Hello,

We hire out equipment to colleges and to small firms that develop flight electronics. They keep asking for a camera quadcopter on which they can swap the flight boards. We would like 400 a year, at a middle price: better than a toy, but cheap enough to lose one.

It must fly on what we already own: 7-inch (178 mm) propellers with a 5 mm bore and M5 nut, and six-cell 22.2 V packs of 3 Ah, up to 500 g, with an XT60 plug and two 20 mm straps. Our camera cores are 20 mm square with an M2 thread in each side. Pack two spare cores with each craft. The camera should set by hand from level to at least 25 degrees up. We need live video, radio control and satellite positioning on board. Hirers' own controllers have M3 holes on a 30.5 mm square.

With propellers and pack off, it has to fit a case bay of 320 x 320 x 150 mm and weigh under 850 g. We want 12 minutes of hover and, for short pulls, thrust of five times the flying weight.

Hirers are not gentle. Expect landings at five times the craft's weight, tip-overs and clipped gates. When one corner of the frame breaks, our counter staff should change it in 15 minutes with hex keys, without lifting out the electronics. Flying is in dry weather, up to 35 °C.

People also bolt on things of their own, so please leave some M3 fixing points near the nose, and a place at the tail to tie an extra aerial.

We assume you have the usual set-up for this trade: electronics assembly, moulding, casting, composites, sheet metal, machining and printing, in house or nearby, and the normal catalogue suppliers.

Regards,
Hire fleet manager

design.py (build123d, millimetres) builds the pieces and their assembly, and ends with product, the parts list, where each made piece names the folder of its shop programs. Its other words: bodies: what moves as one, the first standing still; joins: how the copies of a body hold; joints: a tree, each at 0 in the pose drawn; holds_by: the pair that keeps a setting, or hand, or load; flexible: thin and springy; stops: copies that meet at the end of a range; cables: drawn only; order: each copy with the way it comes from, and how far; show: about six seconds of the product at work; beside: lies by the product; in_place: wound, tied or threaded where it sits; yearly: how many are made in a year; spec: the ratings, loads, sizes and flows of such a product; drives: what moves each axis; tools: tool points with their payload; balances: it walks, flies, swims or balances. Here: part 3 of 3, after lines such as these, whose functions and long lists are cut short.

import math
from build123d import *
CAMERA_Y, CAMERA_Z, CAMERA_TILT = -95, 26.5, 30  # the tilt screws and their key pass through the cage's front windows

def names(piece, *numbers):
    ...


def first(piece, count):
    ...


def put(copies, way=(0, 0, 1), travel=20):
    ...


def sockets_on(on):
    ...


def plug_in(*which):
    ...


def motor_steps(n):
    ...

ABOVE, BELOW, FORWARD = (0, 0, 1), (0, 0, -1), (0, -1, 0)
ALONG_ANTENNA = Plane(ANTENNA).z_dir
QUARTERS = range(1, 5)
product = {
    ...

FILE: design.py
    "order": [
        {"put": ["Bottom plate-1"]}, put(names("Press nut", 6, 7, 8, 9), BELOW),
        put(first("Arm", 4)),
        {"group": "deck", "steps": [{"put": ["Clamp plate-1"]}, put(first("Press nut", 5)), put([*first("Cover post", 2), "Deck post-2"]), put([*first("Cover post screw", 2), "Deck post screw-1"], BELOW)]},
        put("@deck"), put(first("Outer arm screw", 4), BELOW),
        *[step for n in QUARTERS for step in motor_steps(n)],
        put(first("Motor screw", 16), BELOW), put(first("Lead sleeve", 4)), {"put": first("Lead bed", 4), "in_place": "poured"}, put(first("Propeller nut", 4)),
        put("Video transmitter-1"), put(names("Floor screw", 7, 8, 9, 10), BELOW),
        put("Receiver-1"), put("Receiver antenna-1", BELOW), {"put": ["Cable tie-1"], "in_place": "tied"},
        # the pack's inlet and the power plug are soldered to the speed controller's leads on the bench, and come with it
        {"group": "speed controller", "steps": [{"put": ["Speed controller-1"]}, *sockets_on("Speed controller"), put(first("Bulk capacitor", 3)), put(first("Motor socket", 4)),
                                                put(first("Grommet", 4), BELOW), put(first("Grommet sleeve", 4))]},
        put(["@speed controller", "Pack inlet-1"], ABOVE, 50), put(first("Stack screw", 4), ABOVE, 25), put(first("Nut", 2)), put(names("Floor screw", 11, 12), BELOW),
        put(names("Motor plug", 1, 2), (1, 0, 0), 10), put(names("Motor plug", 3, 4), (-1, 0, 0), 10), *plug_in("esc signals"),
        put(names("Deck post", 1, 3, 4)), put(first("Inner arm screw", 4), BELOW),
        put(first("Nose spacer", 2)), put(names("Floor screw", 5, 6), BELOW),
        {"group": "nose board", "steps": [{"put": ["Nose board-1"]}, *sockets_on("Nose board")]},
        put("@nose board"), put(names("Board screw", 9, 10)),
        {"group": "camera", "steps": [{"put": ["Camera-1", "Camera lens-1"]}, put("Camera bezel-1", FORWARD)]},
        {"group": "cradle", "steps": [{"put": ["Camera cradle-1"]}, put(first("Insert", 2), BELOW), put("@camera", FORWARD, 30),
                                      *[put(f"{piece}-{n}", (side, 0, 0)) for piece in ("Tilt spring washer", "Tilt screw") for n, side in ((1, 1), (2, -1))]]},
        put("@cradle"), put(first("Floor screw", 2), BELOW), *plug_in("nose camera", "nose navigation", "nose controller"),
        put("Nose cage-1", ABOVE, 45), put(first("Cage screw", 4), BELOW),
        {"group": "antenna holder", "steps": [{"put": ["Antenna holder-1"]}, put(names("Insert", 3, 4), BELOW), put("Antenna jack-1", -ALONG_ANTENNA, 30), put("Antenna jack nut-1", ALONG_ANTENNA)]},
        put("@antenna holder"), put(names("Floor screw", 3, 4), BELOW),
        put(first("Tail truss", 2)), put(names("Cage screw", 5, 6, 7, 8), BELOW), put("Tail plate-1"), put(names("Cage screw", 9, 10, 11, 12)),
        {"group": "power board", "steps": [{"put": ["Power board-1"]}, *sockets_on("Power board"), put(first("Choke", 2) + ["Can capacitor-1", "Battery inlet-1"]), put(["Spare inlet-1", *first("Spare inlet pin", 2)]),
                                           put(first("Controller post", 4)), put(names("Board screw", 5, 6, 7, 8), BELOW)]},
        put("@power board"), put(first("Board screw", 4)), put("Power plug-1", (0, 1, 0), 10),
        {"group": "flight controller", "steps": [{"put": ["Flight controller-1"]}, *sockets_on("Flight controller"), put("Board link-1"), put(first("Long spacer", 4)), put(first("Spacer screw", 4), BELOW)]},
        *plug_in("power out"), put("@flight controller"), put(first("Controller screw", 4)), *plug_in("power in", "main loom", "video", "radio"),
        {"group": "sensor board", "steps": [{"put": ["Sensor board-1"]}, *sockets_on("Sensor board"), put(first("Sensor grommet", 4), BELOW), put(names("Grommet sleeve", 5, 6, 7, 8))]},
        {"group": "expansion board", "steps": [{"put": ["Expansion board-1"]}, *sockets_on("Expansion board"), put("Board link-2", BELOW), put(names("Short spacer", 5, 6)), put(first("Spacer nut", 2), BELOW),
                                               put("@sensor board"), put(first("Sensor screw", 4)), put(names("Nut", 3, 4, 5, 6), BELOW)]},
        put("@expansion board"), put(first("Short spacer", 4)), *plug_in("gyros out", "gyros in"), put(first("Mast", 3)),
        {"group": "navigation board", "steps": [{"put": ["Navigation board-1"]}, *sockets_on("Navigation board"), put(["Lower patch-1", "Upper patch-1", "Patch electrode-1"])]},
        put("@navigation board"), put(names("Spacer screw", 5, 6, 7)), *plug_in("navigation"),
        put("Antenna-1", ALONG_ANTENNA), put("Battery pad-1", BELOW),
        put(["Camera-2", "Camera lens-2"]), put(["Camera-3", "Camera lens-3"]), put("Pack tray-1"),
    ],
    "show": [
        {"move": {"camera tilt": CAMERA_TILT}, "seconds": 1},
        {"move": {f"rotor {n}": 1800 * (-1) ** n for n in QUARTERS}, "seconds": 4, "steady": True},
        {"move": {"camera tilt": 0}, "seconds": 1},
    ],
    "spec": {
        "grams": 875,
        "volts": 22.2,
    },
}
